Facade and solar-panel cleaning contractors now reach high walls with lifts, scaffolds or rope crews. They need a cleaning drone with a spray wand that one operator can fly from the ground. It will reach them through a dealer in professional cleaning equipment, who also trains operators, keeps spares and repairs the machines. Anything that wears or breaks must therefore come off with ordinary tools.

The contractor already has a pressure washer, which stays on the ground and feeds the drone through a hanging hose. In flight the operator must be able to choose foam, rinse or no water. The drone must sense obstacles on all sides, above and below, because it works close to walls.

Between jobs it travels in a van. It must pack down and set up by hand, without tools or loose parts, and must refuse to start if it is not fully set up. The energy store is changed by hand on site. Spray, dirty water and foam will land on it every day.

This is a premium product, and lost working days cost the user more than the purchase. Still, volumes are small, and money sunk in tooling must earn its place.

| Item | Target or limit |
|---|---|
| Volume | 100 a year |
| Take-off mass, everything included | 15.8 kg at most |
| Hanging hose with its water | 4.2 kg |
| Flight time, washing gear fitted, no hose | 35 min |
| Water supply | 150 bar, 10 L/min |
| Hose end | M22 x 1.5 hand nut, 40 mm across |
| Nozzles | trade 1/4 inch quick plugs |
| Nozzle mouths ahead of the turning propellers | 150 mm at least |
| Width, propellers turning | 1.7 m at most |
| Standing height | 550 mm at most |
| Protection | IP55 |
| Air temperature | 0 to 40 °C |

# The design

I start with the water. At 150 bar it leaves a nozzle at √(2 × 15 MPa / 1,000 kg/m³) = 173 m/s, and 10 L/min is 0.167 kg/s, so the jet pushes back with 29 N. At 15.8 kg the drone weighs 155 N, so it must lean about 11° into the jet. Each of four rotors carries 39 N in hover. I size the structure for twice that, 78 N. The hanging hose is 41 N of the 155 N.

**Four rotors and a corridor for the lance**

Six rotors could survive the loss of one. But inside 1.7 m, six in a ring can be at most 0.62 m across, 1.8 m² of disc, where four could reach 0.85 m and 2.3 m². Two more arms with motors would also cost about 1.3 kg. I take four, and accept that a failed motor brings the drone down. That could kill someone below, so it needs a parachute that fires by itself and stops the other rotors. Lidar, cameras and battery lid take up the roof, so its place has to be worked out, as do its mass and lowest opening height, and the ground beneath stays closed off in flight.

I don't use the whole width, because the lance needs a way out between the front rotors. The propellers are 635 mm, the front pair 888 mm apart and the rear pair 734 mm. That leaves 253 mm between the front discs and a total width of 1.52 m.

The lance is fixed and level under the belly. A tilting head would aim without moving the aircraft, but it would put a drive and moving high-pressure joints in the spray. The aircraft can yaw and climb instead. The price is that the lance dips with the 11° lean. A 22 mm carbon tube carries the nozzles forward, and the hose joins at the rear of the housing, 5 mm from the midpoint between front and rear rotors, so its weight hardly trims the drone.

One hose with a valve at the tip would be simpler to pipe. But valve and servo weigh 246 g, and 0.8 m forward they would add 1.9 N m of nose weight. I keep them in the housing and run two DN5 hoses. The servo gives 1.7 N m rated and 3.4 peak; I estimate 0.8 N m to turn the valve under pressure, still to be tested. The tip block is 6061, and its thinnest outer wall, 2.4 mm beside a G1/4 port, sees 15 MPa × 6.6 / 2.4 = 41 MPa.

**Motors**

A 635 mm disc lifting 39 N needs about 275 W ideally. At a figure of merit of 0.65 that is 420 W, or 1.3 N m at 3,000 rpm. A direct-drive outrunner rated at 1.5 N m does it without a gearbox. At 4,000 rpm thrust rises to 69 N and torque to 2.4 N m, against a 2.5 N m peak. The figure of merit is assumed, so a thrust stand must confirm this, or the motor must grow. Each rotor runs in two 6800 bearings. The motor hangs under its pod with the propeller below it, so the arm stays out of the outflow.

**Arms that fold but don't rattle**

Detachable arms would need a power connector in the wet at each root, so the arms fold, by 102°. A hinge with a side latch alone would be lighter, but 0.1 mm of play over a 12 mm seat becomes 3 mm at the rotor. Instead a sleeve on an M33 x 2 thread runs along the arm and seats on an 8° cone on the fixed mount. It carries the flight load; the hinge pin guides the fold and holds the arm against the thrust of the tightened sleeve. The sleeve sees 78 N × 0.376 m = 29 N m, or under 15 MPa even if its flutes ran all round. The 28 x 26 mm carbon tube sees 78 N × 0.35 m / 553 mm³ = 49 MPa where it leaves its plug.

A folded arm of about 0.65 kg pulls with some 0.8 N m round its leaning hinge, and a 2 N m friction bush holds it. An inductive sensor sits 0.6 mm under each closed sleeve. The motors stay off until all four report.

**The frame between the arms**

A moulded carbon body would be lighter, but a hundred a year makes its moulds and hand work hard to justify. I bend a channel from 2 mm 5052 sheet and screw in two 12 mm bulkheads, the rear one with 20 mm uprights, and two 8 mm ribs, all milled from 7075. An open channel twists easily, so a 1 mm deck closes it to a box. I estimate the twisting mode at 31 to 42 Hz. The flight controller's 25 Hz gel mounts isolate only above √2 × 25 = 35 Hz and amplify what lies just below, so softer mounts or a stiffer frame have to be worked out, then tested.

Each arm mount has two M5 bolts in hollow dowels, which take the shear. At the front, 29 N m over their 22 mm spacing is 1.3 kN, or 94 MPa in one bolt. Mounts and plugs are hard anodised because they rub and get wet.

The shells carry little load and have complex forms, so I print them in PA12 and paint them. Hull and head are bonded from panels with 12 mm laps. Pods, leg sockets and tees are printed too, with steel sleeves under the motor and leg screws so that nylon creep doesn't loosen them. Blades are moulded in PA6-GF30: 800 a year in two hands, and they must match. The battery case is moulded in flame-retardant PC-ABS; its tool pays back slowly, but the walls come out smooth and drafted to slide into the bay.

**Energy, heat and water**

Thirteen 20.25 Ah pouch cells give 48.2 V and 977 Wh, and weigh 4.1 kg. The pack drops in from above between four corner guides and is held by two half-turn latches. Its connector's contacts float 1 mm, so the blades don't locate the pack.

I let water into the battery bay on purpose and drain it behind the boards. Sealing the long seam round a pack that is changed several times a day would fail sooner. The bay's floor roofs the electronics, and foam seals the connector.

The four motor controllers sit on the frame's floor, with a finned heat sink under it. The sensor head makes about 48 W. If its fan moves 2 L/s against the mesh, the air warms by 48 / 2.4 = 20 K. Mesh covers the air openings.

Lidar, eight fisheye cameras, four radars and two rangefinders look to all sides, up and down. Whether lance and propellers leave blind spots has to be tested. Phase wires, lamp lead and antenna lead run inside each arm. They pass the hinge in a conduit, with two loose turns in the tube to pay out when it folds.

**Building and repairing it**

Frame, controllers and hull come first, then legs and arms while the body is still open from above, so their leads can be plugged in. Power board, deck, bay and sensor cradle follow. The head cover's leads end in one plug, reached through a hatch in the empty bay. The washing module is built and pressure-tested on the bench, then screwed under the belly. A propeller is balanced as a unit and comes off with three screws. The battery is bonded shut and is changed whole.

**Check against the brief**

- Mass with a 4.2 kg hose: missed. I budgeted 11.6 kg without hose, but my tally with cables is about 13.2 kg. That makes 17.4 kg, and the 15.8 kg limit leaves only 2.6 kg for the hose. On the 69 N estimate the rotors could lift 1.6 times the 17.4 kg, but I don't release it above the limit. Printed walls and milled aluminium are the cause. At least 1.6 kg must come out of them, plus what the parachute weighs; how thin they can go has to be worked out.
- Flight time: missed on my power budget. 977 Wh at the budgeted 1.7 kW is 34 min. Power grows with mass to the 1.5, so at 13.2 kg that budget gives about 28 min. The rotor figures above are kinder, so a flight test must settle it. Larger propellers and a lighter frame are the first remedies.
- Water: met on the ratings I have. The lowest is the foam nozzle's 200 bar; the rinse nozzle is specified for 250. Its 1.15 mm orifice passes about 10 L/min. Each module still gets its pressure test.
- Hose end and nozzles: met, with an M22 x 1.5 nipple in a 46 mm opening for the 40 mm nut and 1/4 inch quick couplings.
- Nozzles ahead of the propellers: met, 218 mm for rinse and 349 mm for foam, against 150 mm.
- Width: met, 1.52 m of 1.7 m. Height: met, 484 mm of 550 mm to the top of the lidar, with the module 92 mm off the ground.
- Packing, setting up and battery change by hand: met, though only the arms and blades fold; legs and lance stay out. Start lock: to be tested for the four arms, because a sensor may still see a sleeve that is a turn loose; missed for the battery's latches, which no sensor watches. Each latch needs a sensor in the start lock; where it can see the bolt, clear of the ledge that lifts out with the battery, has to be worked out. The 4 mm arm sensors must face the sleeve's end, where a loose turn opens 2 mm, and that end needs a rim, because it is only 1.6 mm wide; range and room have to be worked out.
- IP55 and 0 to 40 °C: to be tested.
- Foam, rinse or no water in flight: the valve has a position for each, but its torque under pressure is to be tested. There is no detergent feed yet. With one hose it must be dosed at the washer and switched by the operator in flight; how soon the rinse then runs clear has to be worked out.
- Solar panels: not shown. The lance dips only about 11°, so its jet meets a flat panel at a glancing angle. Downturned nozzles and their recoil have to be worked out.
- Repair with ordinary tools: met for propellers and legs, and for valve, hoses and nozzles, which are screwed or plugged in. Motors and arms come off with keys too, but their leads run unbroken to the boards, so the body must be opened first. Missed for cameras and radars, which are bonded into their panels. They and the rangefinders need screwed retainers, with gaskets for all but the radars, which sit behind closed skin; the IP55 test must cover these. Where their screws find room beside the laps and leads has to be worked out.
- Volume: printing, bending and milling need no moulds, which suits 100 a year. Whether the moulds for blades and battery case earn their place isn't shown; they must be costed against printed or bought parts. Cost: not costed.

To the buyer: the model that follows doesn't yet have the parachute, the latch and sleeve sensing, the switched detergent feed, the downturned nozzles for solar panels, the softer flight-controller mounts or stiffer frame, the lighter parts or the screwed-in cameras, radars and rangefinders. The drone can't be released until all of these are in and it has passed the tests above, the 35 min flight among them.

design.py (build123d, millimetres) builds the pieces and their assembly, and ends with product, the parts list, where each made piece names the folder of its shop programs. Its other words: bodies: what moves as one, the first standing still; joins: how the copies of a body hold; joints: a tree, each at 0 in the pose drawn; stops: copies that meet at the end of a range; cables: drawn only; order: each copy with the way it comes from, and how far; show: about six seconds of the product at work; yearly: how many are made in a year; spec: the ratings, loads, sizes and flows of such a product; drives: what moves each axis; tools: tool points with their payload; balances: it walks, flies, swims or balances. Part 1 of 5:

FILE: design.py
"""Falcon X2 cleaning drone: a folding quadcopter with a twin-nozzle washing module. The nose points to -x, its left side is -y."""

from functools import cache
from math import asin, atan2, cos, degrees, hypot, radians, sin, tan

from build123d import *


SIDES = (-1, 1)  # left, right
CUT, KEEP = Mode.SUBTRACT, Mode.INTERSECT
CLEAR = {3: 3.4, 4: 4.5, 5: 5.5}  # clearance holes
PILOT = 2.3  # for 2.9 tapping screws

# Body. Its own axes are u (aft along the belly), y and w (square to the belly).
BELLY_TILT, BELLY_Z = 12, 235
BODY_HALF, WALL, SEAM_GAP = 70, 2, 0.3
NOSE = ((-216, 28), (-236, 159))
NOSE_HALF, CORNER_RUN = 38, 32
TAIL = ((137, 0), (156, 88), (156, 160))
TAIL_FOOT = ((116.5, 1.5), (136, 1.5), (133, -8), (116.5, -8))
DRAIN_U, DRAIN_D = 129, 4  # at the hull's lowest corner, through the foot
BELLY_R, HEAD_R, LID_R = 10, 5, 5
CHIN_U, TAIL_U, BELLY_HALF = -146, 93, 60  # seams of the chin, the tail and the belly plate
BROW_W, NOSE_SEAM, PANEL_Y = 157, ((-181.5, 28), (-205.5, 159)), 55  # seams of the head's panels
SEAM = ((-260, 31.3), (-31, 122), (25, 146), (43, 150), (133, 147), (200, 147))  # top edge of chin and hull
HEAD_EDGE = ((-31, 122), (-112, 210))  # rear edge of the top cover
HEAD_TOP = ((-224, 177), (-110, 195))
HEAD_LEAN = (-200, 66, 165)
HEAD_CHAMFER = ((-209, 65, 164), (-87, 65, 165), (-131, 43, 191))
SCOOP_RIM = ((-165, 210), (-160, 160), (-128, 108), (-128, 88), (-10, 135), (-10, 210))
SCOOP_FLOOR = ((-162, 210), (-157, 160), (-125, 110), (-124, 105), (-10, 157), (-10, 210))
SCOOP_Y = 62.5
OUTLET, OUTLET_WIDTH = ((-84, 156), (-59, 132)), 7  # cooling air leaves here: the slot's rear edge, and its width along u
INTAKE, INTAKE_W = (19, 41, 1), (88, 133)
DIMPLES = ((-195, 150), (-179, 75))
STATUS_LAMP, USB_AT, USB_FLAP = (-173, 153), (-166, 83), (12, 19, 3)
VENT_RIM = ((19, 48), (35, 63), (87, 89), (123, 93), (132, 86), (124, 18), (118, 11), (27, 11), (19, 18))
VENT_FLOOR = ((30, 47), (39, 58), (89, 84), (120, 87), (126, 83), (119, 23), (115, 19), (34, 20), (30, 24))
VENT_Y, VENT_BACK, VENT_WINDOW, VENT_BARB = 66.8, 65.5, (74, 29, 76, 11), 0.6  # the window's u, w, length and height
BARB_WIDTH, BARB_ROOT, BARB_RAMP = 8, 1.6, 25  # the upper barbs' lead-in stands in the frame's window; the lower ones are plain hooks
MESH_T = 0.2  # water-repellent mesh behind every air opening
VENT_NOTCHES = ((37, 70), (79, 91))
COVER_SCREWS, COVER_SEAT = ((-153, 63), (-114, 79)), 0.8
HULL_SCREW = (140, 90)
BLISTER_AT, BLISTER = (-117, 50), (18, 8)  # under the belly, beside the bracket: u, y
BELLY_SCREWS = ((-153, 50), (-90, 50))  # u, y: chin, hull
LAP, LAP_GAP, LAP_T = 12, 0.1, 1.2  # every bonded seam of hull and head is a lap: its width, its glue line and its tongue
BELLY_GASKET, BELLY_JOINT = (3.5, 3), 2.2  # foam round the module's bracket: width, thickness; squeezed 27 % between the frame and a land on the skin
LEAD_GROMMET = (4, 6, 9, 1.5)  # in the chin: bore, hole, flange and its thickness
FAIRING_D = {"front": 38, "rear": 33}

# Centre frame and cross members
FRAME_T, FRAME_R, FRAME_HALF, FRAME_W = 2, 2, 67, 4.5
FLOOR_W, INNER_HALF = FRAME_W + FRAME_T, FRAME_HALF - FRAME_T
FRAME_ENDS, FLOOR_TONGUE = (-178, 128), (4.5, 46)  # the floor is closed, and its tongue backs the belly's gasket: length, half width
FRAME_SIDE = ((-178, 50), (-104, 66), (-72, 93), (-20, 112), (45, 140), (148, 140), (148, 84), (134, 22))
FRAME_WINDOWS = (((-142, 18), (-72, 18), (-72, 52), (-100, 52), (-142, 45)),
                 ((-22, 48), (4, 48), (28, 72), (82, 98), (92, 102), (92, 127), (47, 127), (-22, 97)),
                 ((18, 14), (122, 14), (133, 86), (124, 94), (87, 90), (34, 64), (18, 48)))
DECK_W, DECK_T, DECK_SCREW_Y, DECK_REAR_Y = 53, 1, 59, 44  # the deck closes the frame's channel to a box, which is stiff against twist
DECK = ((24, -146), (42, -161), (50, -161, 0.5), (50, -174, 1), (64.5, -174, 1), (64.5, -156), (44, -132), (64.5, -104), (64.5, 16), (24, 64), (49.5, 102),
        (49.5, 126))  # right half: y, u
DECK_WINDOWS = (((8, -32), (44, 0), (8, 32)), ((86, 0), (110, -18), (110, 18)))
BULKHEAD_T, FRONT_U, REAR_U, FRONT_TOP = 12, -168, 120, DECK_W
BULKHEAD_SCREW_Y = 46
RIB_T, RIB_U, RIB_TOP = 8, (-58, -5), 34
BAY_W, BAY_SCREW_U = 57, tuple(u + 12 for u in RIB_U)
HORN_Y, HORN_T, HORN_W = 53, 20, (30, 139)  # the rear bulkhead's uprights, which carry the rear arms past the battery
SINK_U, SINK_HALF, SINK_BASE, FIN_H, FIN_T, FIN_Y = (20, 115), 58, 4, 16, 1.4, (0, 10, 17.8, 25.6, 33.4, 41.2, 49, 57.3)
SINK_WEB = 2  # the base between two fins where no screw stands

# Boards: length, width, thickness; holes and plugs about the board's middle
ESC_BOARD, ESC_HOLES = (55, 58, 1.6), ((0, -24.5), (0, 24.5))
ESC_U, ESC_Y, ESC_LIFT, ESC_PAD = (29.5, 85.5), 29.5, 3, (8, 0, 12, 36)
ESC_MOTOR, PHASE_PITCH, ESC_SUPPLY, SUPPLY_PITCH, ESC_PLUG = (18.8, 0), 7.5, (18.8, 23.4), 7.2, (-22.5, 20)  # 4 mm bullet, XT60 and GH plugs
FILM_T = 0.5  # insulates the frame under each controller's leads, which are clipped to 1.2
POWER_BOARD, POWER_U, POWER_W, POWER_SCREW_Y = (100, 96, 1.6), -45, 37, 40
REST_U, REST_D, REST_H, REST_DEPTH = -90, 6, POWER_W - FLOOR_W, 10  # props the power board under the battery's socket
POWER_OUTLETS, POWER_PLUGS = (-27, -9, 9, 27), {"flight": -33, "computer": 33}  # y along the rear and the front edge
ISOLATOR = (8, 8, 4)  # diameter, height, stud: the flight controller floats on four, at about 25 Hz
FLIGHT_BOARD, FLIGHT_U, FLIGHT_LIFT = (58, 84, 1.6), -130, FRAME_T + 1.5 + ISOLATOR[1]
FLIGHT_HOLES = tuple((a * 24.5, b * 37.5) for a in SIDES for b in SIDES)
FLIGHT_PLUGS = {"esc": tuple((23, y) for y in (-9, 9, -19, 19)), "arm": tuple((x, s * 36) for x in (-12, 12) for s in SIDES), "power": (0, -27),
                "computer": (-23, 22), "payload": (-23, -7.5), "radio": (-23, -19), "compass": (0, -36)}
LAMP_BOARD, LAMP_PADS = (30, 16, 1), ((12, -1.8), (12, 1.8))
VALVE_BOARD, VALVE_HOLES = (80, 40, 1.6), ((-35, -10), (-35, 10), (35, -10), (35, 10))

# Battery and its bay
PACK_U, PACK_HALF, PACK_W, PACK_TOP = (-94, 138), 50, BAY_W + WALL, 152
BAY_PLAY, DRAFT, LID_LAP = 0.4, 0.6, (1.5, 6)  # the lid's spigot is bonded in the case: wall, depth
FLOOR_R, INNER_CORNER_R, LEDGE_ROOT = (1, 2.5), 2.5, 0.5  # the case's rounds: its floor inside and outside, its corners inside, the latches' ledges
CELL_STOP = (1.2, 10, 0.5)  # a rib on the case's floor: thickness, height, root radius
GUIDE_U, GUIDE_Y, FLARE_W, FLARE = 100, 42, (140, 150), 6  # the bay guides the pack by its four corners
GUTTER_END, GUTTER_H, BAY_FRONT = 113, 8, PACK_U[0] - BAY_PLAY - WALL  # the bay roofs and walls off the electronics from skin to skin
SILL_U, SILL_W, SILL_LIP, SKIN_PLAY = -103, 166, 3, 0.5  # the top of the bay's front wall, which lies under the cover's edge
ROOF_SEAL, APRON_W = (6.5, 120, 4), SILL_W + 2.7  # foam on that sill, squeezed 33 % by the cover's apron
DUCT, DUCT_H, DUCT_T = ((23, -116), (59.5, -104)), 42, 1.2  # from the fan to both sides: its front wall (y, u), clear height and wall
FLUE = ((-74, BAY_W), (-74, 108), (-49, 125), (-49, 132), (-83, SILL_W))  # rear wall of the way up each side to the outlet
HATCH, HATCH_W, HATCH_WINDOW, HATCH_SCREWS, HATCH_SEAT = (94, 48, 1.6), 139, (70, 40), (82, 32), 2.6  # the way to the head's plug
BURST_X, BURST_WINDOW, BURST_PITCH, MEMBRANE = -33.5, (7, 15), 17.5, (12, 57, 0.3)  # three windows under the band on the lid
CELL, CELLS, CELL_U, CELL_PITCH = (204, 6.4, 93), 13, 32, 7.1
TAB, TAB_Z, TAB_WIDTHS = (12, 0.4), 18, {1: 18, -1: 15}  # length, thickness; off the cell's middle; plus and minus differ, so a cell fits its slots one way only
CARRIER_T, LINK_DEPTH, LINK_SHEET, BAR_SHEET, BAR_Y, COVER_FILM = 2, 8, 1, 2, 32, 0.5  # bends at one thickness' radius; the pack's two terminal screws
CELL_PAD, CELL_SPACER = (190, 72, 2.5), (190, 72, 1)  # foam beside and between the cells presses them, and takes up their 8 % of swelling
PLUG_U, PLUG, BLADES = -83, (12, 44, 13), (6, 1.5, 10, 14)  # blade width, thickness, height, offset
DATA_PINS, DATA_PIN, PLUG_FLOAT, PLUG_FUNNEL = (-4, 0, 4), (1, 7), 1, 1.2  # the receptacle's contacts float so far each way
PLUG_SEAL, PLUG_SEAL_W = (20, 56, 4), PACK_W - 3  # foam round the connector, squeezed 25 % by the pack
LID_TOP = ((-100, 195), (125, 177))
LID_TAIL = ((136, 176), (156, 160))
LID_CHAMFER = ((-100, 42, 195), (125, 42, 177), (-79, 63, 175))
LID_SIDE, LID_GAP = 63.5, 0.8  # the lid's skirt stays clear of the hull: the pack rests in its bay
HANDLE_U, HANDLE_R, HANDLE_Y, HANDLE_REACH, HANDLE_SWING = -3, 9.5, 39, 134, 90
HANDLE_PIN, HANDLE_PIN_Y, HANDLE_BOSS = (4, 20), 27, 11  # each pin is pushed out through a boss in the lid, into a blind hole in the handle
HANDLE_HALF, HANDLE_HUB, HANDLE_RIBS = 62, 12, ((50, 90, 128), (-20, 20))  # it is hollow from below, behind its hubs, with ribs across the legs and the grip
HANDLE_PLAY, HANDLE_LAND = 0.5, 124  # the lid clears its hubs and legs, so it turns on its pins alone and lies down on its grip
BUTTON_X = 117
LATCH_W, LATCH_D, LATCH_FLATS, LATCH_BOLT, LATCH_L, LATCH_WALL, LATCH_REACH = 106, 16, 14, 12, 10, 4, 17
FRONT_LATCH = (-37, 78)  # u, w: on the right side, behind the cooling duct

# Sensors: lens tip and line of sight, on the right side
FISHEYES = {"head": (((-223, 51, 168), (-5, 4, 3), 11), ((-112, 50, 196), (3, 5, 6), 14)),
            "hull": (((148, 50, -11), (5, 4, -6), 12),), "chin": (((-203, 30, -7), (-4, 3, -7), 11),)}  # the chin's pair
FISHEYE_D, FISHEYE_L = 12, 13
LIDAR_X, LIDAR_Z, LIDAR_BOX, LIDAR_NECK, DOME_R, DOME_TOP, LIDAR_HOLES = -143, 412, (60, 60, 33), 48, 22, 484, (48, 36)
LIDAR_SEAL, LIDAR_JOINT = (60, 4), 2.9  # foam round the lidar's neck: outside, thickness; squeezed 28 % between its shoulder and a land under the roof
RADAR, RADAR_NOSE_W, RADAR_SIDE, RADAR_TAIL_W = (30, 30, 6), 128, (-168, 118), 48
PILOT_CAMERA_W, RANGER, UP_RANGER_U = 82, (8, 26, 7), -126
DOWN_RANGER = (125, -18)  # u, y: in the tail's foot, behind the module and beside the hanging hose
COMPASS, COMPASS_AT = (16, 16, 3), (-182, 118)  # on the cradle's left gusset, far from the power wires
CRADLE_PLATE, CRADLE_SCREW, CRADLE_WAY, GUSSET_Y = (-165, -162), (-169.5, 44), (26, 9, 131), (29, 32)
COMPUTER, COMPUTER_W, COMPUTER_HOLES = (72, 88, 24), 100, (64, 80)
SOCKET_Y, SOCKET_W, SOCKET_H = 36, {-1: (78, 87, 96), 1: (78, 87, 96, 105, 114, 123)}, 11  # the computer's sockets for the leads from below
HEAD_SOCKET, HEAD_PLUG, HEAD_PLUG_W = (5, 26, 13), (8, 30, 42), 128  # one 40-way plug takes all leads of the cover: thickness, width, top
FAN, FAN_W, FAN_HEADS, FAN_SEAL = (40, 20, 32), 92, 3, (43, 37, 3)  # the foam is squeezed 33 % between fan and duct: size, bore, thickness
RADIO, RADIO_W, RADIO_EARS = (44, 44, 8), 92, 52

# Arms: rotor centre (right side), sweep from square, droop, length from the sleeve's mouth,
# cant of the rotor and its angle to the arm, roll of the hinge
ARMS = {"front": dict(rotor=(-348, 444, 222), sweep=-23, droop=7, length=388, cant=5.5, rake=5, roll=18, shoulder=46, bolts=(FRONT_U, 15, 37)),
        "rear": dict(rotor=(348, 367, 250), sweep=29.5, droop=6, length=329, cant=4.5, rake=7, roll=-14, shoulder=54, bolts=(REAR_U, 108, 132))}
CORNERS = (("front", -1), ("front", 1), ("rear", -1), ("rear", 1))
ARM_NAMES = ("front left", "front right", "rear left", "rear right")
ROTOR_ANGLE = (82, 99, -83, -98)  # blades from the arm
ROTOR_HAND = (1, -1, -1, 1)  # 1: anticlockwise from above
ARM_D, TUBE_WALL, GLUE = 28, 1, 0.1
ARM_RISE, TUBE_START, TUBE_SHORT = 32, 15, 12  # arm axis over the rotor; the tube's two ends
FOLD = 102
PIN_AT, PIN_D, BUSH_D, EYE_R, LINK_T = (-11, 21), 6, 8, 7.5, 12
PIN_HEAD, PIN_SHOULDER, PIN_THREAD = (10, 4.5), 25, (5, 9.5)  # ISO 7379 shoulder screw 6 x 25
RING_SIZE, RING_GROOVE = (31, 2), (15.3, 18)  # the O-ring that keeps a lock sleeve set
MOUNT_HALF, MOUNT_T, MOUNT_SEAT, MOUNT_R, MOUNT_COUNTERBORE = 20, 15, 7, 6, 9.5  # milled flats and bolt holes for blends
DOWEL_D, DOWEL_DEPTH = 6.5, 2.5  # a hollow dowel round each bolt locates the mount in its bulkhead
STUB_D, STUB_L, STUB_CHAMFER, CABLE_BORE, SLOT_PLAY = 34, 12, 0.5, 13, 0.1
STUB_TAPER, SLEEVE_GAP = 8, 0.5  # the sleeve seats on the stub's cone, short of the shoulder
LOCK_SENSOR, LOCK_SENSOR_AT = (4, 6), (3, 17.7)  # on a shoulder in the stub: x and its face's height, 0.6 under the closed sleeve
SENSOR_NECK, LEAD_WAY = 3.2, (6, 6.4)  # its lead's hole through that shoulder, and its groove beside the cable bore: diameter, height
CONDUIT, CONDUIT_X = (11.8, 10.8), (-18, -10, 62)  # guards the leads in the hinge: its cuff, and its free end in the tube
TUBE_PIN, TUBE_PIN_X, TUBE_PIN_TOP = (3, 6), 21, 15.1  # two pins clock a tube in its plug and back up the bond
LOCK_THREAD, LOCK_PITCH, LOCK_START, PLUG_END, LOCK_TRAVEL = 33, 2, 23, 38, 12.5  # M33 x 2
SLEEVE_D, SLEEVE_L, FLUTES, FLUTE_D, FLUTE_DEPTH = 42, 39, 8, 10, 1.4

# Pods: about the rotor centre, x outboard
POD_D, POD_Z, POD_WALL, SKIRT_Z, SOCKET_X, WIRE_SLOT_X = 84, (8.5, 12), 2.5, 1.5, -50, 27
NECK_ROOT = ((SOCKET_X, 34, 17, 17, 16), (-39, 34.4, 17.3, 17.2, 15.5), (-30, 34.4, 21, 17.2, 14), (-22, 34.4, 30, 17.2, 12), (-12, 35, 32, 17.2, 12))  # x, width, below, above, corner
NECK = {"front": (*NECK_ROOT, (8, 31, 30, 16.5, 10), (24, 23, 28, 14, 9)), "rear": (*NECK_ROOT, (8, 35, 31, 17.2, 12), (18, 33, 30, 17.2, 12))}
ARM_COVER_X, ARM_COVER_HALF, ARM_COVER_Z = (-106, -56), 16, (3, 23)  # the box on each front arm
COLUMN = {"front": ((25, 11, 16.5), (28, 57, 12.3)), "rear": ((19.5, 11, 22), (19.5, 58, 21.2))}  # x, z and radius at the foot and the top
RADOME = {"front": (12.3, 11, 49), "rear": (22, 22, 49)}  # radius at foot and top, height
LENS, LENS_X, LENS_Z, LAMP_X = (11, 28, 2), 38.6, 29, 33.5
LENS_LEDGE = 1.2  # the wall that the lens is bedded on

# Motors
MOTOR_D, BELL_Z, BELL_FLOOR, BELL_BORE = 82, (-18, -1), 4.2, 79.6
BASE_D, BASE_Z, STATOR_SEAT = 79.8, (3, 8.5), 44
STATOR_D, STACK, TEETH, MAGNETS, AIR_GAP = 72, (-11, -1), 24, 28, 0.4
MAGNET_T, MAGNET_WIDTH = 1.5, 6.6  # the steel ring behind them fills the rest of the bell's bore
BEARING, BEARING_SEAT, BEARING_Z = (10, 19, 5), 18.99, (-12.2, 3.5)  # 6800; the lower one a light press in its seat, with retaining compound
FLOATING_SEAT, WAVE_GAP, WAVE_WASHER = 19.02, 1, (18.8, 15.8, 0.2, 1.3)  # the upper one slides, preloaded: outside, bore, stock, free height
BEARING_ROOM = (BEARING[1] + 2, 1)  # a recess in the pod leaves the upper one free to slide: diameter, depth
SHAFT_END, COLLAR_D, SHAFT_TAPS = -22, 12.8, (7, 10)
MOTOR_PCD, MOTOR_SCREWS, MOTOR_SLEEVE_D, MOTOR_SLEEVE_L = 62, (65, 115, 245, 295), 6, 3  # the screws tighten on sleeves in the pod
BASE_WINDOWS, BASE_WINDOW_R = ((0, 84), (180, 84), (90, 4), (270, 4)), (31, 13)  # middle, arc; radius, width
BASE_SLOTS, BASE_SLOT_R = 4, (15.8, 8, 50)  # between the bearings' tube and the stator's, which four webs join: radius, width, arc
BELL_WINDOWS, BELL_WINDOW_R = (60, 120, 240, 300, 0, 180), (31.5, 10, 22)

# Propellers
PROP_D, PIVOT_X, PIVOT_D, ROOT_R, ROOT_T, GATE_FLAT, SHIM, SPRING_GAP = 635, 22, 6, 12, 4.5, 0.5, 0.5, 0.6
HUB_T, HUB_BOSS, HUB_PLATE_T, HUB_PILOT = 3, (14, 32, 4), 2, BELL_Z[0] - SHAFT_END + 0.5
PIVOT_L, HUB_SCREW_Y = ROOT_T + 2 * SHIM + SPRING_GAP, 10.5  # two screws keep a propeller together off its motor
HUB_Z = BELL_Z[0] - HUB_T
BLADE_Z = HUB_Z - SHIM - ROOT_T / 2
SHANK = 20
BLADE = ((SHANK - 4, 0, 0, 22, 0, 4.1, 3.2), (SHANK + 2, 0, 0, 23.6, 0.5, 4.2, 2.8), (38, 0, -1.5, 36, 12, 4.1, 1.2), (55, -0.5, -4, 43, 21, 4, 0.8),
         (80, -0.5, -3.5, 42, 20.5, 3.8, 0.8),
         (130, -1, -1, 39, 16.5, 3.3, 0.8), (190, -2, 1, 35, 13.5, 2.8, 0.8), (250, -3, 2.5, 29.5, 10, 2.2, 0.8), (277, -4.5, 2, 23, 9, 1.8, 0.8),
         (PROP_D / 2 - PIVOT_X, -8.5, -3.5, 12.5, 8.5, 1.3, 0.8))  # x, y and z of mid chord; chord, pitch angle, thickness, edge

# Legs
LEG_X, SKID_Y, SKID_Z, LEG_SPLAY = -31, 202.5, 13, 27
LEG_D, LEG_ENDS, SKID_D, SKID_X = 20, (13, 271), 18, (-206, 133)
CAP_L, CAP_D, CAP_END = 20, 26, 3
SOCKET_D, SOCKET_ENDS, SPIGOT_D, SPIGOT_END = 36, (242, 275), 24, 207
SOCKET_FLANGE, SOCKET_T, LEG_SCREW_W, LEG_SCREW_Y = (-66, 3, 35), 8, 26, 52
COLLAR_EAR, COLLAR_SCREW = 26, (20, 215)
LEG_LOCK, LEG_INSERT, LEG_SEAT = (18.5, 229), (5, 6), 5.6  # a screw from inboard enters a hole in the leg: radius of its seat, height
LEG_KEY = (5, 12)  # a bar in the socket's floor clocks the leg by its notch

# Nose bracket and payload port
DAMPERS, DAMPER_Z = ((-287, 45), (-176, 45)), (226, 240)
PORT_X, PORT_D, PORT_Z = -224, 30, (217, 232)
NOSE_SCREWS = ((14, 14), (14, 28))  # y, w

# Washing module: about the point where the lance leaves its housing
MODULE_AT = (-240, 0, 139)
CASE_L, CASE_HALF, CASE_TOP, CASE_BOTTOM, CASE_STEP = 245, 48, 67, -47, ((165, -47), (180, -25))
CASE_WALL = 1.5  # the covers carry no load
CASE_NOSE = ((0, 36), (31, 39), (42, CASE_HALF))  # x, y: the narrow nose, and the step out to the side panel
CHEEK_Y, CHEEK_T, CHEEK_SCREWS, CHEEK_SCREW_Z = 35, 3, (88, 99, 135, 158), 57
CHEEK_X, CHEEK_FOOT, WEB_U, WEB_SCREW_Y = (80, 181), 50, (-176, -50), 22
PLATE_T = 3
PLATE = ((21, -22), (220, -22), (232, -16), (232, 44), (182, 44), (182, 64), (79, 64), (79, 38), (36, 35), (27, 44), (17, 44), (17, 33), (21, 28))
PLATE_WINDOWS = (((40, -12), (86, -12), (86, 28), (40, 22)), ((110, -12), (144, -12), (144, 48), (88, 48), (88, 38), (110, 34)),
                 ((162, -12), (177, -12), (177, 46), (162, 46)), ((196, -4), (224, -4), (224, 34), (196, 34)))
CASE_SCREWS = ((22, 39), (214, -13))
SADDLE_X, SADDLE_T, SADDLE_LOW, CLAMP_SCREW_Y = (28, 98), 12, -20, 16
VALVE_X, VALVE_Z, VALVE_BOX, VALVE_BORE = 205, 23, 28, 5
SERVO_X, SERVO_OFFSET, SERVO_HOLES = 153, 10, (48, 10)  # standard 40 x 20 servo with a 6 mm shaft
DRIVE_SQUARE = 4.5  # on the servo's shaft and the valve's stem
BRIDGE_T, BRIDGE_Z, BRIDGE_SCREWS = 6, (-19, 44), (-13, 38)
BOX_X, BOX, BOX_WALL, BOX_LIFT = 85, (104, 46, 16), 1.5, 2.5  # the valve board's sealed box: its middle, outside and wall; the board's bosses
BOX_GASKET, BOX_JOINT, BOX_LID_T = (3.5, 2), 1.4, 3.5  # foam: width, thickness; squeezed 30 % when the lid meets its posts
BOX_POSTS, BOX_POST_Y, BOX_SCREW_Z, BOX_VENT = (-43, 0, 43), 28.5, -17, (4, 10)  # the breather's hole and patch
GLAND, GLAND_DEPTH = (8, 11, 6, 15), 9  # M8: thread, flats, thread's length, height; under the box's top
LANCE_D, LANCE_ENDS = 22, (-557, 108)
HOSE_D, HOSE_Y, ELBOW_Y = 10, 18, 23
TIP_X, TIP_HALF, TIP_H, TIP_CHAMFER = (-594, -529), 27, 28, 2
GUIDES = ((-428, -407), (-152, -105))
SLEEVE_X, LANCE_SLEEVE_D, SLEEVE_EARS, PLATFORM, PLATFORM_POST = (-302, -210), 29, (-295, -244), (-250, -161, 28, 28), -234
G14, G18, M22 = (13.16, 1.337), (9.73, 0.907), (22, 1.5)  # G1/4 and G1/8, made up with thread sealant, and the M22 x 1.5 washer inlet
COUPLING_L, FOAM_END = 32, -771

# Cables: their diameters
POWER_WIRE, SIGNAL_LEAD, LAMP_LEAD, COAX, SENSOR_LEAD, TAP_WIRE, PACK_WIRE, PAYLOAD_LEAD = 3.2, 2.4, 2.2, 1.4, 1.6, 1, 5, 4.5

X_AXIS, Y_AXIS, Z_AXIS = Vector(1, 0, 0), Vector(0, 1, 0), Vector(0, 0, 1)
SIDE = Plane(origin=(0, 0, 0), x_dir=X_AXIS, z_dir=-Y_AXIS)  # sketches in x and z; the normal points to the left
BELLY = Pos(0, 0, BELLY_Z) * Rot(0, BELLY_TILT, 0)
MODULE = Pos(MODULE_AT)
IN_BELLY = BELLY.inverse()


# Places

def spot(frame, point):
    return (frame * Pos(tuple(point))).position


def way(frame, direction):
    return (spot(frame, direction) - frame.position).normalized()


def facing(point, up, x=None):
    return Location(Plane(origin=point, z_dir=up, x_dir=x))


def sided(point, side):
    return Vector(point[0], side * point[1], point[2])


def between(line, first):
    """The second coordinate of a straight line at a value of its first."""
    (a, b), (c, d) = line
    return b + (first - a) * (d - b) / (c - a)


def eased(rows, count):
    """That many rows at even steps of their first value, on smooth curves that pass through the given rows and never overshoot."""
    rates = [[(v - u) / (b[0] - a[0]) for u, v in zip(a, b)] for a, b in zip(rows, rows[1:])]
    slopes = [rates[0], *([2 * p * q / (p + q) if p * q > 0 else 0 for p, q in zip(a, b)] for a, b in zip(rates, rates[1:])), rates[-1]]
    for i in range(count):
        x = between(((0, rows[0][0]), (count - 1, rows[-1][0])), i)
        k = sum(x > row[0] for row in rows[1:-1])
        h = rows[k + 1][0] - rows[k][0]
        t = (x - rows[k][0]) / h
        yield [a + (b - a) * t * t * (3 - 2 * t) + h * t * (1 - t) * (p * (1 - t) - q * t)
               for a, b, p, q in zip(rows[k], rows[k + 1], slopes[k], slopes[k + 1])]


def polar(r, angle):
    return r * cos(radians(angle)), r * sin(radians(angle))


def arm_axes(end, side):
    """Along the arm, level across it toward the aircraft's middle, and up."""
    sweep, droop = radians(ARMS[end]["sweep"]), radians(ARMS[end]["droop"])
    along = Vector(sin(sweep) * cos(droop), side * cos(sweep) * cos(droop), -sin(droop))
    across = Z_AXIS.cross(along).normalized()
    return along, across * (-1 if across.X * along.X > 0 else 1), along.cross(across)


@cache
def pod_frame(end, side):
    along, across, up = arm_axes(end, side)
    cant, rake = radians(ARMS[end]["cant"]), radians(ARMS[end]["rake"])
    up = up * cos(cant) - across * sin(cant)
    return facing(sided(ARMS[end]["rotor"], side), up * cos(rake) - along * sin(rake), along * cos(rake) + up * sin(rake))


@cache
def hinge_frame(end, side):
    """At the sleeve's mouth: x along the arm, y the side it folds to, z the hinge's direction."""
    along, across, up = arm_axes(end, side)
    roll = radians(ARMS[end]["roll"])
    mouth = spot(pod_frame(end, side), (0, 0, ARM_RISE)) - along * ARMS[end]["length"]
    return facing(mouth, along.cross(across * cos(roll) - up * sin(roll)), along)


def tube_frame(end):
    """The arm's axis within its pod."""
    return Pos(0, 0, ARM_RISE) * Rot(0, ARMS[end]["rake"], 0)


def leg_frame(side):
    return Pos(LEG_X, side * SKID_Y, SKID_Z) * Rot(side * LEG_SPLAY, 0, 0)


def facet(a, b, c=None, inside=(-60, 0, 90)):
    """An outer face through three points, or through two points of the side view."""
    a, b, c = ((a[0], 0, a[1]), (b[0], 0, b[1]), (a[0], 1, a[1])) if c is None else (a, b, c)
    normal = (Vector(b) - Vector(a)).cross(Vector(c) - Vector(a))
    return Plane(origin=a, z_dir=normal if normal.dot(Vector(a) - Vector(inside)) > 0 else -normal)


def on_facet(plane, point, along, depth=0.0, side=1, x=Y_AXIS):
    """A place in an outer face, or that deep under it, where the line through point meets it; z looks out."""
    origin, normal, point, along = sided(tuple(plane.origin), side), sided(tuple(plane.z_dir), side), sided(point, side), Vector(along)
    hit = point + along * ((origin - point).dot(normal) / along.dot(normal))
    return facing(hit - normal * depth, normal, x - normal * x.dot(normal))


NOSE_FACE = facet(*NOSE)
CORNER_FACE = facet((NOSE[0][0], NOSE_HALF, NOSE[0][1]), (NOSE[1][0], NOSE_HALF, NOSE[1][1]), (NOSE[0][0] + CORNER_RUN, BODY_HALF, NOSE[0][1]))
SIDE_FACE = Plane(origin=(0, BODY_HALF, 0), z_dir=Y_AXIS)
TAIL_FACES = (facet(*TAIL[:2]), facet(*TAIL[1:]))
TOP_FACE = facet(*HEAD_TOP)
CHEEK_FACE = facet((SEAM[0][0], BODY_HALF, SEAM[0][1]), (SEAM[1][0], BODY_HALF, SEAM[1][1]), HEAD_LEAN)
LID = on_facet(facet(*LID_TOP), (HANDLE_U, 0, 0), Z_AXIS, x=X_AXIS)
LIDAR = IN_BELLY * Pos(LIDAR_X, 0, LIDAR_Z)
INTAKES = [on_facet(CORNER_FACE, (0, (NOSE_HALF + BODY_HALF) / 2 - 1, w), X_AXIS, INTAKE[2], s, Z_AXIS) for s in SIDES for w in INTAKE_W]
RADARS = [on_facet(NOSE_FACE, (0, 0, RADAR_NOSE_W), X_AXIS, WALL),
          *(on_facet(CHEEK_FACE, (RADAR_SIDE[0], 0, RADAR_SIDE[1]), Y_AXIS, WALL, s, X_AXIS) for s in SIDES),
          on_facet(TAIL_FACES[0], (0, 0, RADAR_TAIL_W), X_AXIS, WALL)]
RANGERS = [on_facet(TOP_FACE, (UP_RANGER_U, 0, 0), Z_AXIS, WALL, x=X_AXIS), facing((*DOWN_RANGER, TAIL_FOOT[2][1] + WALL), -Z_AXIS, X_AXIS)]
LATCHES = [facing((TAIL[2][0], 0, LATCH_W), X_AXIS, Y_AXIS), facing((FRONT_LATCH[0], INNER_HALF + LATCH_WALL, FRONT_LATCH[1]), Y_AXIS, -X_AXIS)]
PILOT_CAMERA = on_facet(NOSE_FACE, (0, 0, PILOT_CAMERA_W), X_AXIS, WALL)
STATUS, USB = (on_facet(CHEEK_FACE, (u, 0, w), Y_AXIS, depth, -1, way(IN_BELLY, X_AXIS))
               for (u, w), depth in ((STATUS_LAMP, WALL), (USB_AT, USB_FLAP[2] + 1)))
NOSE_PAD = on_facet(NOSE_FACE, (0, 0, 21), X_AXIS)
PORT_LEAD = (-199, 0)  # u, y of the hole in the chin


def fisheyes(cover):
    """Each camera's place, and the radius of the boss round it."""
    return [(facing(sided(tip, s), sided(sight, s)), r) for tip, sight, r in FISHEYES[cover] for s in SIDES]


# Features, for use inside BuildPart

def outline(points, r=0.0, grow=0.0):
    """A polygon in the xy plane, grown by that much, with rounded corners; a point may bring its own radius."""
    ring = lambda items: zip((items[-1], *items), items, (*items[1:], items[0]))
    points = list(points) if sum(a[0] * b[1] - b[0] * a[1] for _, a, b in ring(points)) > 0 else list(points)[::-1]
    corners, edges, ends = [], [], []
    for before, here, after in ring(points):
        m, n = (Vector(q[1] - p[1], p[0] - q[0]).normalized() for p, q in ((before, here), (here, after)))
        half = atan2(abs(m.cross(n).Z), m.dot(n)) / 2
        corners.append((Vector(here[:2]) + (m + n) * (grow / (1 + m.dot(n))), (here[2] if len(here) > 2 else r) * tan(half), half))
    for (a, run_a, _), (p, run, half), (b, run_b, _) in ring(corners):
        run *= min(1, *(0.999 * (q - p).length / (run + other + 1e-9) for q, other in ((a, run_a), (b, run_b))))
        start, end = (p + (q - p).normalized() * run for q in (a, b))
        if run > 1e-4:
            edges.append(Edge.make_three_point_arc(start, p + (start + end - p * 2).normalized() * (run * tan(half / 2)), end))
        ends.append((start, end) if run > 1e-4 else (p, p))
    edges += [Edge.make_line(a[1], b[0]) for _, a, b in ring(ends)]
    return Face(Wire(edges))


def oblong(length, width, r=0.0, x=0.0, y=0.0):
    return outline([(x + a * length / 2, y + b * width / 2) for a, b in ((-1, -1), (1, -1), (1, 1), (-1, 1))], r)


def slot(length, width):
    with BuildSketch(mode=Mode.PRIVATE) as sketch:
        SlotOverall(length, width)
    return sketch.face()


def disc(d, x=0.0, y=0.0):
    return Face(Wire.make_circle(d / 2, Plane((x, y, 0))))


def hexagon(flats):
    return outline([polar(flats / 2 / cos(radians(30)), 60 * k) for k in range(6)])


def double_d(play=0.0):
    """The section of a latch's barrel: its flats set the half turn's stops, and keep it from turning in its hole."""
    return disc(LATCH_D + play).intersect(oblong(LATCH_FLATS + play, 2 * LATCH_D)).face()


def both(half):
    """The right half of a symmetric outline, completed."""
    return [*half, *((-p[0], *p[1:]) for p in half[::-1] if p[0])]


def plan(half, r=0.0, grow=0.0):
    """A symmetric outline of the plan view, from the (y, u) points of its right half."""
    return outline([(u, y, *radius) for y, u, *radius in both(half)], r, grow)


def prism(face, low, high, at=Plane.XY, mode=Mode.ADD):
    """The sketch, laid in that plane or place (or in each of a list) and extruded from low to high along its normal."""
    faces = [f if f.normal_at().Z > 0 else -f for f in (face if isinstance(face, list) else [face])]
    return extrude([place * Pos(0, 0, low) * f for place in places(at) for f in faces], high - low, clean=False, mode=mode)


def places(at):
    return [p.location if isinstance(p, Plane) else p for p in (at if isinstance(at, list) else [at])]


def across(face, y0, y1, mode=Mode.ADD):
    """A face of the side view, extruded from y0 to y1."""
    return prism(face, -y0, -y1, SIDE, mode)


def block(x0, x1, y0, y1, z0, z1, mode=Mode.ADD, r=0.0, at=Plane.XY):
    return prism(oblong(abs(x1 - x0), abs(y1 - y0), r, (x0 + x1) / 2, (y0 + y1) / 2), z0, z1, at, mode)


def post(d, low, high, at=Plane.XY, mode=Mode.ADD):
    return prism(disc(d), low, high, at, mode)


def bore(d, low, high, at=Plane.XY):
    return post(d, low, high, at, CUT)


def drilled(d, depth, at):
    """A blind hole down from that place, with the drill's point."""
    return turned([(0, 1), (d / 2, 1), (d / 2, -depth), (0, -depth - 0.3 * d)], at, CUT)


def turned(profile, at=Plane.XY, mode=Mode.ADD):
    """A sketch of (radius, z) points, revolved about that place's z."""
    solid = revolve(SIDE.location * outline(profile), Axis.Z, clean=False, mode=Mode.PRIVATE)
    return add([place * solid for place in places(at)], clean=False, mode=mode)


def strut(a, b, d):
    post(d, 0, (Vector(b) - Vector(a)).length, facing(a, Vector(b) - Vector(a)))


def faceted(faces, inset, r, box):
    """A symmetric solid: the box, trimmed by the faces of its right half and their mirror images, its edges rounded."""
    solid = Solid.make_box(box[1] - box[0], 400, box[3] - box[2], Plane((box[0], -200, box[2])))
    for face in faces:
        for side in SIDES if abs(face.z_dir.Y) > 1e-6 else (1,):
            plane = Plane(origin=sided(tuple(face.origin), side), z_dir=sided(tuple(face.z_dir), side))
            solid = solid.split(plane.offset(-inset), Keep.BOTTOM)
    return solid.fillet(r - inset, solid.edges())


def dish(rim, rim_y, floor, floor_y, r=0.0, grow=0.0):
    """A shallow form on the side, lofted between two outlines of the side view."""
    return Solid.make_loft([(Pos(0, y, 0) * SIDE.location * outline(p, r, grow)).outer_wire() for p, y in ((rim, rim_y), (floor, floor_y))], True)


def pair(shape):
    return [shape, shape.mirror(Plane.XZ)]


def counterbore(d, head, depth, at, length=8):
    """A screw's hole down from that place, with a recess for its head."""
    return turned([(0, -length), (d / 2, -length), (d / 2, -depth), (head / 2, -depth), (head / 2, 1), (0, 1)], at, CUT)


def on_side(u, w, y, side):
    """A place on either side of the body or module, looking out."""
    return facing((u, side * y, w), (0, side, 0), X_AXIS)


def under(u, y, w):
    return facing((u, y, w), -Z_AXIS, X_AXIS)


ALONG_X = facing((0, 0, 0), X_AXIS, Y_AXIS)  # sketches in y and z


# Shells

@cache
def lower_skin(inset=0.0):
    return faceted([NOSE_FACE, CORNER_FACE, SIDE_FACE, *TAIL_FACES, Plane(origin=(0, 0, 0), z_dir=-Z_AXIS)], inset, BELLY_R, (-300, 300, -50, 200))


@cache
def head_skin(inset=0.0):
    skin = faceted([NOSE_FACE, CORNER_FACE, CHEEK_FACE, TOP_FACE, facet(*HEAD_CHAMFER)], inset, HEAD_R, (-300, 0, 20, 300))
    scoop = Pos(-0.7 * inset, -inset, -0.4 * inset) * dish(SCOOP_RIM, BODY_HALF + 1 + inset, SCOOP_FLOOR, SCOOP_Y, 4)
    return skin.cut(*pair(scoop))


@cache
def lid_skin(inset=0.0):
    skin = faceted([facet(*LID_TOP), facet(*LID_TAIL), TAIL_FACES[1], facet(*LID_CHAMFER), SIDE_FACE], inset, LID_R, (-130, 300, 90, 300))
    rim, floor = ([(-140, 79 + lift), *((u, w + lift) for u, w in SEAM[1:]), (200, 230), (-140, 230)] for lift in (1, 11))
    scoop = Pos(0, -inset, -0.6 * inset) * dish(rim, BODY_HALF + 0.5 + inset, floor, LID_SIDE)
    return skin.cut(*pair(scoop))


def bracket_opening(grow=0.0):
    """Where the module's bracket passes the belly's skin, to lie on the frame's floor."""
    return oblong(WEB_U[1] - WEB_U[0] + 2 * (1 + grow), 2 * (CHEEK_Y + CHEEK_T + 0.5 + grow), 2 + grow, sum(WEB_U) / 2)


def lower_shell(u0, u1, end, cover):
    """Chin or hull: the lower skin between two stations, with the fairings of one pair of arms and its camera bosses."""
    arms = [IN_BELLY * hinge_frame(end, side) * ALONG_X for side in SIDES]
    seat = Plane(origin=(0, FRAME_HALF - 0.2, 0), z_dir=Y_AXIS)
    fairing = Solid.make_cylinder(FAIRING_D[end] / 2, 70, Plane(arms[1]).offset(-70)).split(seat, Keep.BOTTOM)
    window = (arms[1] * Solid.extrude(Pos(0, 0, -90) * mount_section(end, 0.4), (0, 0, 100))).split(seat, Keep.TOP)
    belly = [under(u, s * y, 0) for u, y in BELLY_SCREWS if u0 < u < u1 for s in SIDES]
    with BuildPart() as shell:
        add([lower_skin(), *pair(fairing)])
        add(lower_skin(WALL), mode=CUT)
        prism(bracket_opening(BELLY_GASKET[0] + 1.5), 1, FRAME_W - BELLY_JOINT)
        across(outline([(u0, -60), (u1, -60), (u1, seam(u1)), *(p for p in SEAM[::-1] if u0 < p[0] < u1), (u0, seam(u0))]), -90, 90, KEEP)
        bore(FAIRING_D[end] - 8, -60, 0, arms)
        add(pair(window), mode=CUT)
        add_camera_bosses(cover)
        block(FRAME_ENDS[0] - 0.5, FRAME_ENDS[1] + 0.5, -60, 60, FRAME_W - 0.3, 40, CUT)
        prism(bracket_opening(), -5, 5, mode=CUT)
        post(10, -FRAME_W, -1, belly)
        counterbore(CLEAR[3], 6.5, 1.7, belly)
        counterbore(CLEAR[3], 6.5, COVER_SEAT, [on_side(u, w, BODY_HALF, s) for u, w in COVER_SCREWS if u0 < u < u1 for s in SIDES])
    return shell.part


def seam(u):
    return next(between(line, u) for line in zip(SEAM, SEAM[1:]) if u <= line[1][0])


def add_camera_bosses(cover):
    cameras = fisheyes(cover)
    for r in {r for _, r in cameras}:
        turned([(0, -2 * r), (r * 0.75, -2 * r), (r, -1.5 * r, 4), (r, -0.7 * r, 7), (FISHEYE_D / 2 + 1.3, -2.5), (0, -2.5)],
               [place for place, size in cameras if size == r])
    turned([(0, -30), (3.5, -30), (3.5, -FISHEYE_L), (FISHEYE_D / 2 + 0.1, -FISHEYE_L), (FISHEYE_D / 2 + 0.1, 5), (0, 5)],
           [place for place, _ in cameras], CUT)


def add_radar_rim(place):
    prism(oblong(RADAR[0] + 3.4, RADAR[1] + 3.4, 3).cut(oblong(RADAR[0] + 0.4, RADAR[1] + 0.4, 1.5)).face(), -2, 0.5, place)


@cache
def hull():
    """The shell from the chin aft, which is bonded from two sides, a belly plate and the tail."""
    screws = [on_side(*HULL_SCREW, BODY_HALF, side) for side in SIDES]
    with BuildPart(mode=Mode.PRIVATE) as shell:
        add(lower_shell(CHIN_U, SEAM[-1][0], "rear", "hull"))
        add(layer(lower_skin, WALL - 0.5, 2 * LAP_T + LAP_GAP, hull_laps(3)))
        legs = [oblong(SOCKET_FLANGE[1] - SOCKET_FLANGE[0] + 0.8, 40, 0, sum(SOCKET_FLANGE[:2]) / 2, s * (LEG_SCREW_Y + 12.6)) for s in SIDES]
        prism(legs, -5, SOCKET_FLANGE[2] + 0.4, mode=CUT)
        across(outline(VENT_RIM, 4, 0.1), -80, 80, CUT)
        prism(Rot(0, 0, 90 + BELLY_TILT) * slot(13, 5), -1, 1,
              [Pos(u, s * BODY_HALF, w) * SIDE.location for u, w in VENT_NOTCHES for s in SIDES], CUT)
        post(9, FRAME_HALF - BODY_HALF, -1, screws)
        counterbore(CLEAR[3], 6.5, 1, screws)
        add_radar_rim(RADARS[3])
        post(32, -LATCH_WALL, -1, LATCHES[0])
        post(27, FRAME_T + 0.2 - LATCH_WALL, 0, LATCHES[1])
        bore(23, 0, 2, LATCHES[1])
        turned([(0, -1), (BLISTER[0] / 2, -1), (BLISTER[0] / 2, 0), (BLISTER[0] / 2 - 2, BLISTER[1], 5), (0, BLISTER[1])],
               [under(BLISTER_AT[0], s * BLISTER_AT[1], 0) for s in SIDES])
        across(outline(TAIL_FOOT, 2), -BELLY_HALF + 2, BELLY_HALF - 2)
        bore(DRAIN_D, -20, 6, Pos(DRAIN_U, 0))
        prism(double_d(0.3), -5, 1, LATCHES, CUT)
        prism(oblong(RANGER[0] + 2.4, RANGER[1] + 0.4, 1), -10, 0, RANGERS[1], CUT)
        prism(oblong(RANGER[0] - 1.8, RANGER[1] - 3.8, 2), 0, 3, RANGERS[1], CUT)
    return shell.part


def box(x0, x1, y0, y1, z0, z1):
    return Solid.make_box(abs(x1 - x0), abs(y1 - y0), abs(z1 - z0), Plane((min(x0, x1), min(y0, y1), min(z0, z1))))


def layer(skin, outer, inner, rooms):
    """What lies between two depths under a skin, within each of those rooms."""
    return [solid for room in rooms for solid in skin(outer).intersect(room).solid().cut(skin(inner)).solids()]

def hull_laps(root=0.0):
    """Where the sides lie on the tongues of the belly plate and of the tail; the wall is thickened there, and so far beyond."""
    tail, over_notch = (TAIL_U - LAP, TAIL_U + root), VENT_NOTCHES[1][1] + 9
    return [box(u0, u1, s * (BELLY_HALF - root), s * BODY_HALF, w0, w1) for s in SIDES
            for u0, u1, w0, w1 in ((CHIN_U, SINK_U[0] - 1, 0, BELLY_R - 1), (*tail, 0, VENT_WINDOW[1]), (*tail, over_notch, seam(TAIL_U) - 1))]


def side_room(side, gap=0.0):
    """What a side takes of the hull: all of its flank but the tongues, which lie that far under it."""
    tongues = [lower_skin(LAP_T + gap).intersect(lap).solid() for lap in hull_laps()]
    return box(CHIN_U - 1, TAIL_U, side * BELLY_HALF, side * (BODY_HALF + 10), -1, 200).cut(*tongues)


def make_hull_side(side):
    with BuildPart() as panel:
        add(hull())
        add(side_room(side), mode=KEEP)
    return panel.part


def make_belly_plate():
    with BuildPart() as plate:
        add(hull())
        block(CHIN_U, SINK_U[0] - 1, -BODY_HALF, BODY_HALF, -BELLY_R, BELLY_R, KEEP)
        add([side_room(side, LAP_GAP) for side in SIDES], mode=CUT)
    return plate.part


def make_tail():
    with BuildPart() as tail:
        add(hull())
        add([side_room(side, LAP_GAP) for side in SIDES], mode=CUT)
        add([box(CHIN_U - 1, SINK_U[0], -BODY_HALF, BODY_HALF, -BELLY_R, BELLY_R), box(SINK_U[0], SINK_U[1] + 1, -BELLY_HALF, BELLY_HALF, -5, FRAME_W + 1)], mode=CUT)
    return tail.part


def make_chin():
    with BuildPart() as chin:
        add(lower_shell(SEAM[0][0], CHIN_U - SEAM_GAP, "front", "chin"))
        post(7, -9, -1, nose_screws())
        bore(PILOT, -10, 1, nose_screws())
        bore(LEAD_GROMMET[1], -3, 8, Pos(*PORT_LEAD, 0))
    return chin.part


def make_lead_grommet():
    (lead, neck, flange), t = (d / 2 for d in LEAD_GROMMET[:3]), LEAD_GROMMET[3]
    with BuildPart() as grommet:
        turned([(lead, -t), (flange, -t, 1), (flange, 0), (neck, 0), (neck, WALL), (neck + 0.8, WALL), (neck - 0.2, WALL + t), (lead, WALL + t)])
    return grommet.part


def nose_screws():
    return [on_facet(NOSE_FACE, (0, y, w), X_AXIS, 0, s) for y, w in NOSE_SCREWS for s in SIDES]


def outlet_slot(grow=0.0):
    (u0, w0), (u1, w1) = OUTLET
    return outline([(u0 + 0.5, w0), (u0 + 0.5 - OUTLET_WIDTH, w0), (u1 + 0.5 - OUTLET_WIDTH, w1), (u1 + 0.5, w1)], 0.5 + grow, grow)


@cache
def head():
    """The shell over the sensors, which is bonded from the top cover, a nose panel and two side panels."""
    (u0, w0), (u1, w1) = OUTLET
    notch = BAY_FRONT - 0.6
    band = outline([(u0 + 1, w0 + 1), (u1 + 2, w1 - 1), (-46, 126), (-38.5, 129), (-72, 165), (u0, 165)], 1)
    tabs = [on_side(u, w, BODY_HALF - WALL, s) for u, w in COVER_SCREWS for s in SIDES]
    with BuildPart(mode=Mode.PRIVATE) as cover:
        add(head_skin())
        turned([(0, 30), (38, 30), (38, 39), (29, 42, 12), (LIDAR_NECK / 2 + 2, 47), (0, 47)], LIDAR)
        add(head_skin(WALL), mode=CUT)
        add(head_skin(1).intersect(box(notch - WALL, notch, -90, 90, APRON_W, 240)).solid())  # the apron leads the roof's water into the bay
        across(outline([SEAM[0], *HEAD_EDGE, (HEAD_EDGE[1][0], 240), (SEAM[0][0], 240)], grow=-SEAM_GAP), -90, 90, KEEP)
        block(notch, 0, -PACK_HALF - 3, PACK_HALF + 3, 0, 240, CUT)
        post(LIDAR_SEAL[0] + 1, 0, 5, LIDAR * Pos(0, 0, LIDAR_BOX[2] + LIDAR_JOINT))  # a flat land for the lidar's seal
        bore(LIDAR_NECK + 0.6, 0, 60, LIDAR)
        prism(band, -1.5, 1.5, [Pos(0, s * (SCOOP_Y + 0.5), 0) * SIDE.location for s in SIDES])
        across(outlet_slot(2.5), SCOOP_Y - WALL, SCOOP_Y - 0.1)  # flat seats for the mesh
        across(outlet_slot(2.5), WALL - SCOOP_Y, 0.1 - SCOOP_Y)
        across(outlet_slot(), -80, 80, CUT)
        prism(oblong(12, 24, 3, 0, 7), -2.5, 2.5, [Pos(u, s * (BODY_HALF - WALL - 2.5), w) * SIDE.location for u, w in COVER_SCREWS for s in SIDES])
        post(8, -8.6, -1, tabs)
        bore(PILOT, -10, 1, tabs)
        add_camera_bosses("head")
        add_radar_rim(RADARS[:3])
        prism(oblong(USB_FLAP[0] + 3, USB_FLAP[1] + 3, 3), 0, USB_FLAP[2], USB)
        pocket = lambda face, low, high, at: [place * Solid.extrude(Pos(0, 0, low) * face, (0, 0, high - low)) for place in places(at)]
        add([*pocket(oblong(INTAKE[1] + 0.4, INTAKE[0] + 0.4, 3), 0, 3, INTAKES),
             *pocket(oblong(USB_FLAP[0] - 0.6, USB_FLAP[1] - 0.6, 1.7), 1, 6, USB), *pocket(slot(16, 4), USB_FLAP[2] - 0.2, 6, USB),
             *pocket(slot(13, 5), -1, 2, [on_facet(CHEEK_FACE, (u, 0, w), Y_AXIS, 0, s, X_AXIS) for u, w in DIMPLES for s in SIDES]),
             *pocket(oblong(1.6, 44, 0.7, 11), WALL - 0.8, WALL + 1, RANGERS[0])], mode=CUT)
        add([*pocket(oblong(INTAKE[1] - 3, INTAKE[0] - 3, 2), -3, 1, INTAKES), *pocket(oblong(4, 10, 1.5), -1, 3, USB),
             *pocket(oblong(RANGER[0] - 1.8, RANGER[1] - 3.8, 2), -1, 3, RANGERS[0]),
             *pocket(disc(14.3), -1, 3, PILOT_CAMERA), *pocket(disc(5.2), -1, 3, STATUS)], mode=CUT)
    return cover.part


def cover_room():
    """What the top cover takes of the head: all above the brow, and the front cameras' bosses."""
    with BuildPart(mode=Mode.PRIVATE) as room:
        block(-300, 0, -90, 90, BROW_W, 240)
        for place, r in fisheyes("head")[:2]:
            post(2 * r + 1, -2 * r - 0.5, 0, place)
    return room.part


def behind_nose(start=0.0, end=300.0, low=0.0, high=BROW_W):
    """A strip of the side view, from so far to so far behind the nose panel's seam."""
    at = lambda run, w: (between([p[::-1] for p in NOSE_SEAM], w) + run, w)
    return outline([at(start, low), at(end, low), at(end, high), at(start, high)])


def add_tongues(roots, laps):
    """Strips that grow from the inside of a panel's edge and lie behind its neighbour."""
    inner = WALL + LAP_GAP + LAP_T
    add([*layer(head_skin, WALL - 0.5, inner, roots), *layer(head_skin, WALL + LAP_GAP, inner, laps)])


def make_top_cover():
    zones = [(-300, NOSE[0][0], 4 - NOSE_HALF, NOSE_HALF - 4), *((NOSE_SEAM[1][0] + 6, SILL_U - 1, s * PANEL_Y, s * 90) for s in SIDES)]
    with BuildPart() as cover:
        add(head())
        add(cover_room(), mode=KEEP)
        add_tongues([box(*zone, BROW_W, BROW_W + 4) for zone in zones], [box(*zone, BROW_W - LAP, BROW_W + 1) for zone in zones])
        bore(7, -3, 0.2, STATUS)
    return cover.part


def make_head_panel(side):
    with BuildPart() as panel:
        add(head())
        across(behind_nose(), side * PANEL_Y, side * 90, KEEP)
    return panel.part


def make_nose_panel():
    strips = lambda *run: pair(Solid.extrude(Pos(0, PANEL_Y, 0) * SIDE.location * behind_nose(*run, COVER_SCREWS[0][1] + 3, BROW_W - LAP - 0.5), (0, 30, 0)))
    with BuildPart() as panel:
        add(head())
        add(cover_room(), mode=CUT)
        across(behind_nose(), -90, 90, CUT)
        add_tongues(strips(-4, 0), strips(-1, LAP))
        prism(oblong(RADAR[0] + 4, RADAR[1] + 4, 3), -3, 0.5, RADARS[1:3], CUT)
    return panel.part


def make_vent_grille(side):
    """It is hooked behind the hull's wall at its lower edge and swung shut until the upper barbs snap in. It is prised out at the two notches before the hull comes off."""
    slats = [Pos((u0 + u1) / 2, w) * slot(u1 - u0, 3) for u0, u1, w in ((50, 119, 58), (66, 120, 66), (82, 121, 74))]
    (u, w, length, height), inner = VENT_WINDOW, FRAME_HALF + 0.4
    barbs, hooks = ([Pos(*(a + (b - a) * t for a, b in zip(p, q))) * Rot(0, 0, degrees(atan2(q[1] - p[1], q[0] - p[0]))) for t in (0.2, 0.8)]
                    for p, q in (VENT_RIM[1:3], VENT_RIM[6:8]))
    catch, tip = BODY_HALF - WALL - 0.05, inner - VENT_BARB / tan(radians(BARB_RAMP))
    barb = outline([(-BARB_ROOT, -tip), (0, -tip), (VENT_BARB, -inner), (VENT_BARB, -catch), (-BARB_ROOT, -catch)])
    with BuildPart() as grille:
        across(outline(VENT_RIM, 4), inner, BODY_HALF)
        across([place * oblong(BARB_WIDTH, 2 * VENT_BARB) for place in hooks], inner, catch)
        prism(barb, -BARB_WIDTH / 2, BARB_WIDTH / 2, [SIDE.location * place * ALONG_X for place in barbs])
        across(outline(VENT_FLOOR, 4, 1.2), VENT_BACK, inner)
        across(oblong(length + 2.4, height + 2.4, 3, u, w), VENT_BACK - 2, VENT_BACK)
        add(dish(VENT_RIM, BODY_HALF + 0.1, VENT_FLOOR, inner + 1, 3, -1.4), mode=CUT)
        across(outline(VENT_FLOOR, 3, -1.4).cut(oblong(120, 3, 0, 76, 39)).faces(), VENT_Y, BODY_HALF, CUT)
        across(oblong(length, height, 2, u, w), VENT_BACK - 0.6, BODY_HALF, CUT)
        across([Pos(41 + 5.5 * k, w) * Rot(0, 0, -50) * slot(11, 2) for k in range(6)], VENT_BACK - 0.7, VENT_BACK + 0.4)
        across([*slats, *(Pos(41 + 7.4 * k, 48) * Rot(0, 0, 65) * slot(11, 3) for k in range(11))], VENT_BACK - 1, VENT_Y + 0.5, CUT)
        if side < 0:
            mirror(about=Plane.XZ, mode=Mode.REPLACE)
    return grille.part


def make_mesh(kind):
    face = {"vent": outline([(30, 40), *VENT_FLOOR[:5], (121, 40)], 3, 0.8), "intake": oblong(INTAKE[1] + 2, INTAKE[0] + 2, 3), "outlet": outlet_slot(2.2)}[kind]
    with BuildPart() as mesh:
        prism(face, 0, MESH_T)
    return mesh.part


def make_intake_grille():
    with BuildPart() as grille:
        prism(oblong(INTAKE[1], INTAKE[0], 3), 0, INTAKE[2])
        prism([Pos(4 * k, 0) * Rot(0, 0, 90) * slot(INTAKE[0] - 6, 1.6) for k in range(-4, 5)], 0, INTAKE[2], mode=CUT)
    return grille.part


def make_port_flap():
    with BuildPart() as flap:
        prism(oblong(*USB_FLAP[:2], 2), 0, USB_FLAP[2])
    return flap.part


# Frame

def floor_holes():
    """u, y and diameter of each hole in the frame's floor."""
    return [*((u, s * BULKHEAD_SCREW_Y, CLEAR[3]) for u in (FRONT_U, REAR_U) for s in SIDES),
            *((u, s * LEG_SCREW_Y, CLEAR[4]) for u in RIB_U for s in SIDES),
            *((u, s * WEB_SCREW_Y, CLEAR[4]) for u in (FRONT_U, RIB_U[0]) for s in SIDES), *((u, s * y, 4.2) for u, y in BELLY_SCREWS for s in SIDES),
            *((FLIGHT_U + x, y, 4.2) for x, y in FLIGHT_HOLES), *((u, y, CLEAR[3]) for u, y in esc_screws()), (REST_U, 0, 3.2)]


def side_holes():
    return [*((a["bolts"][0], w, DOWEL_D + 0.5) for a in ARMS.values() for w in a["bolts"][1:]), *((u, LEG_SCREW_W, CLEAR[4]) for u in RIB_U),
            (*HULL_SCREW, 4.2)]


def esc_places():
    """The four motor controllers on the frame's floor: front left, front right, rear left, rear right."""
    return [Pos(u, s * ESC_Y, FLOOR_W + ESC_LIFT) for u in ESC_U for s in SIDES]


def esc_screws():
    return [(u + x, s * ESC_Y + y) for u in ESC_U for s in SIDES for x, y in ESC_HOLES]


def frame_side():
    """The flat part of a side, above its bend."""
    foot = FLOOR_W + FRAME_R
    face = outline([(FRAME_ENDS[0], foot, 0), *FRAME_SIDE, (FRAME_ENDS[1], foot, 0)], 4)
    return face.cut(*(outline(p, 4) for p in FRAME_WINDOWS), *(disc(d, u, w) for u, w, d in side_holes()), Pos(*FRONT_LATCH) * double_d(0.2)).face()


def frame_floor():
    (front, rear), (reach, half), edge = FRAME_ENDS, FLOOR_TONGUE, INNER_HALF - FRAME_R
    return plan([(half, front - reach, 2), (half, front), (edge, front), (edge, rear)]).cut(*(disc(d, u, y) for u, y, d in floor_holes())).face()


def add_bend(u0, u1, y, w, r, t, side, up):
    """A quarter bend along u about the centre (y, w), toward that side, opening up or down."""
    ring = disc(2 * (r + t), side * y, w).cut(disc(2 * r, side * y, w)).face()
    prism(ring.intersect(oblong(20, 20, 0, side * (y + 10), w - up * 10)).face(), u0, u1, ALONG_X)
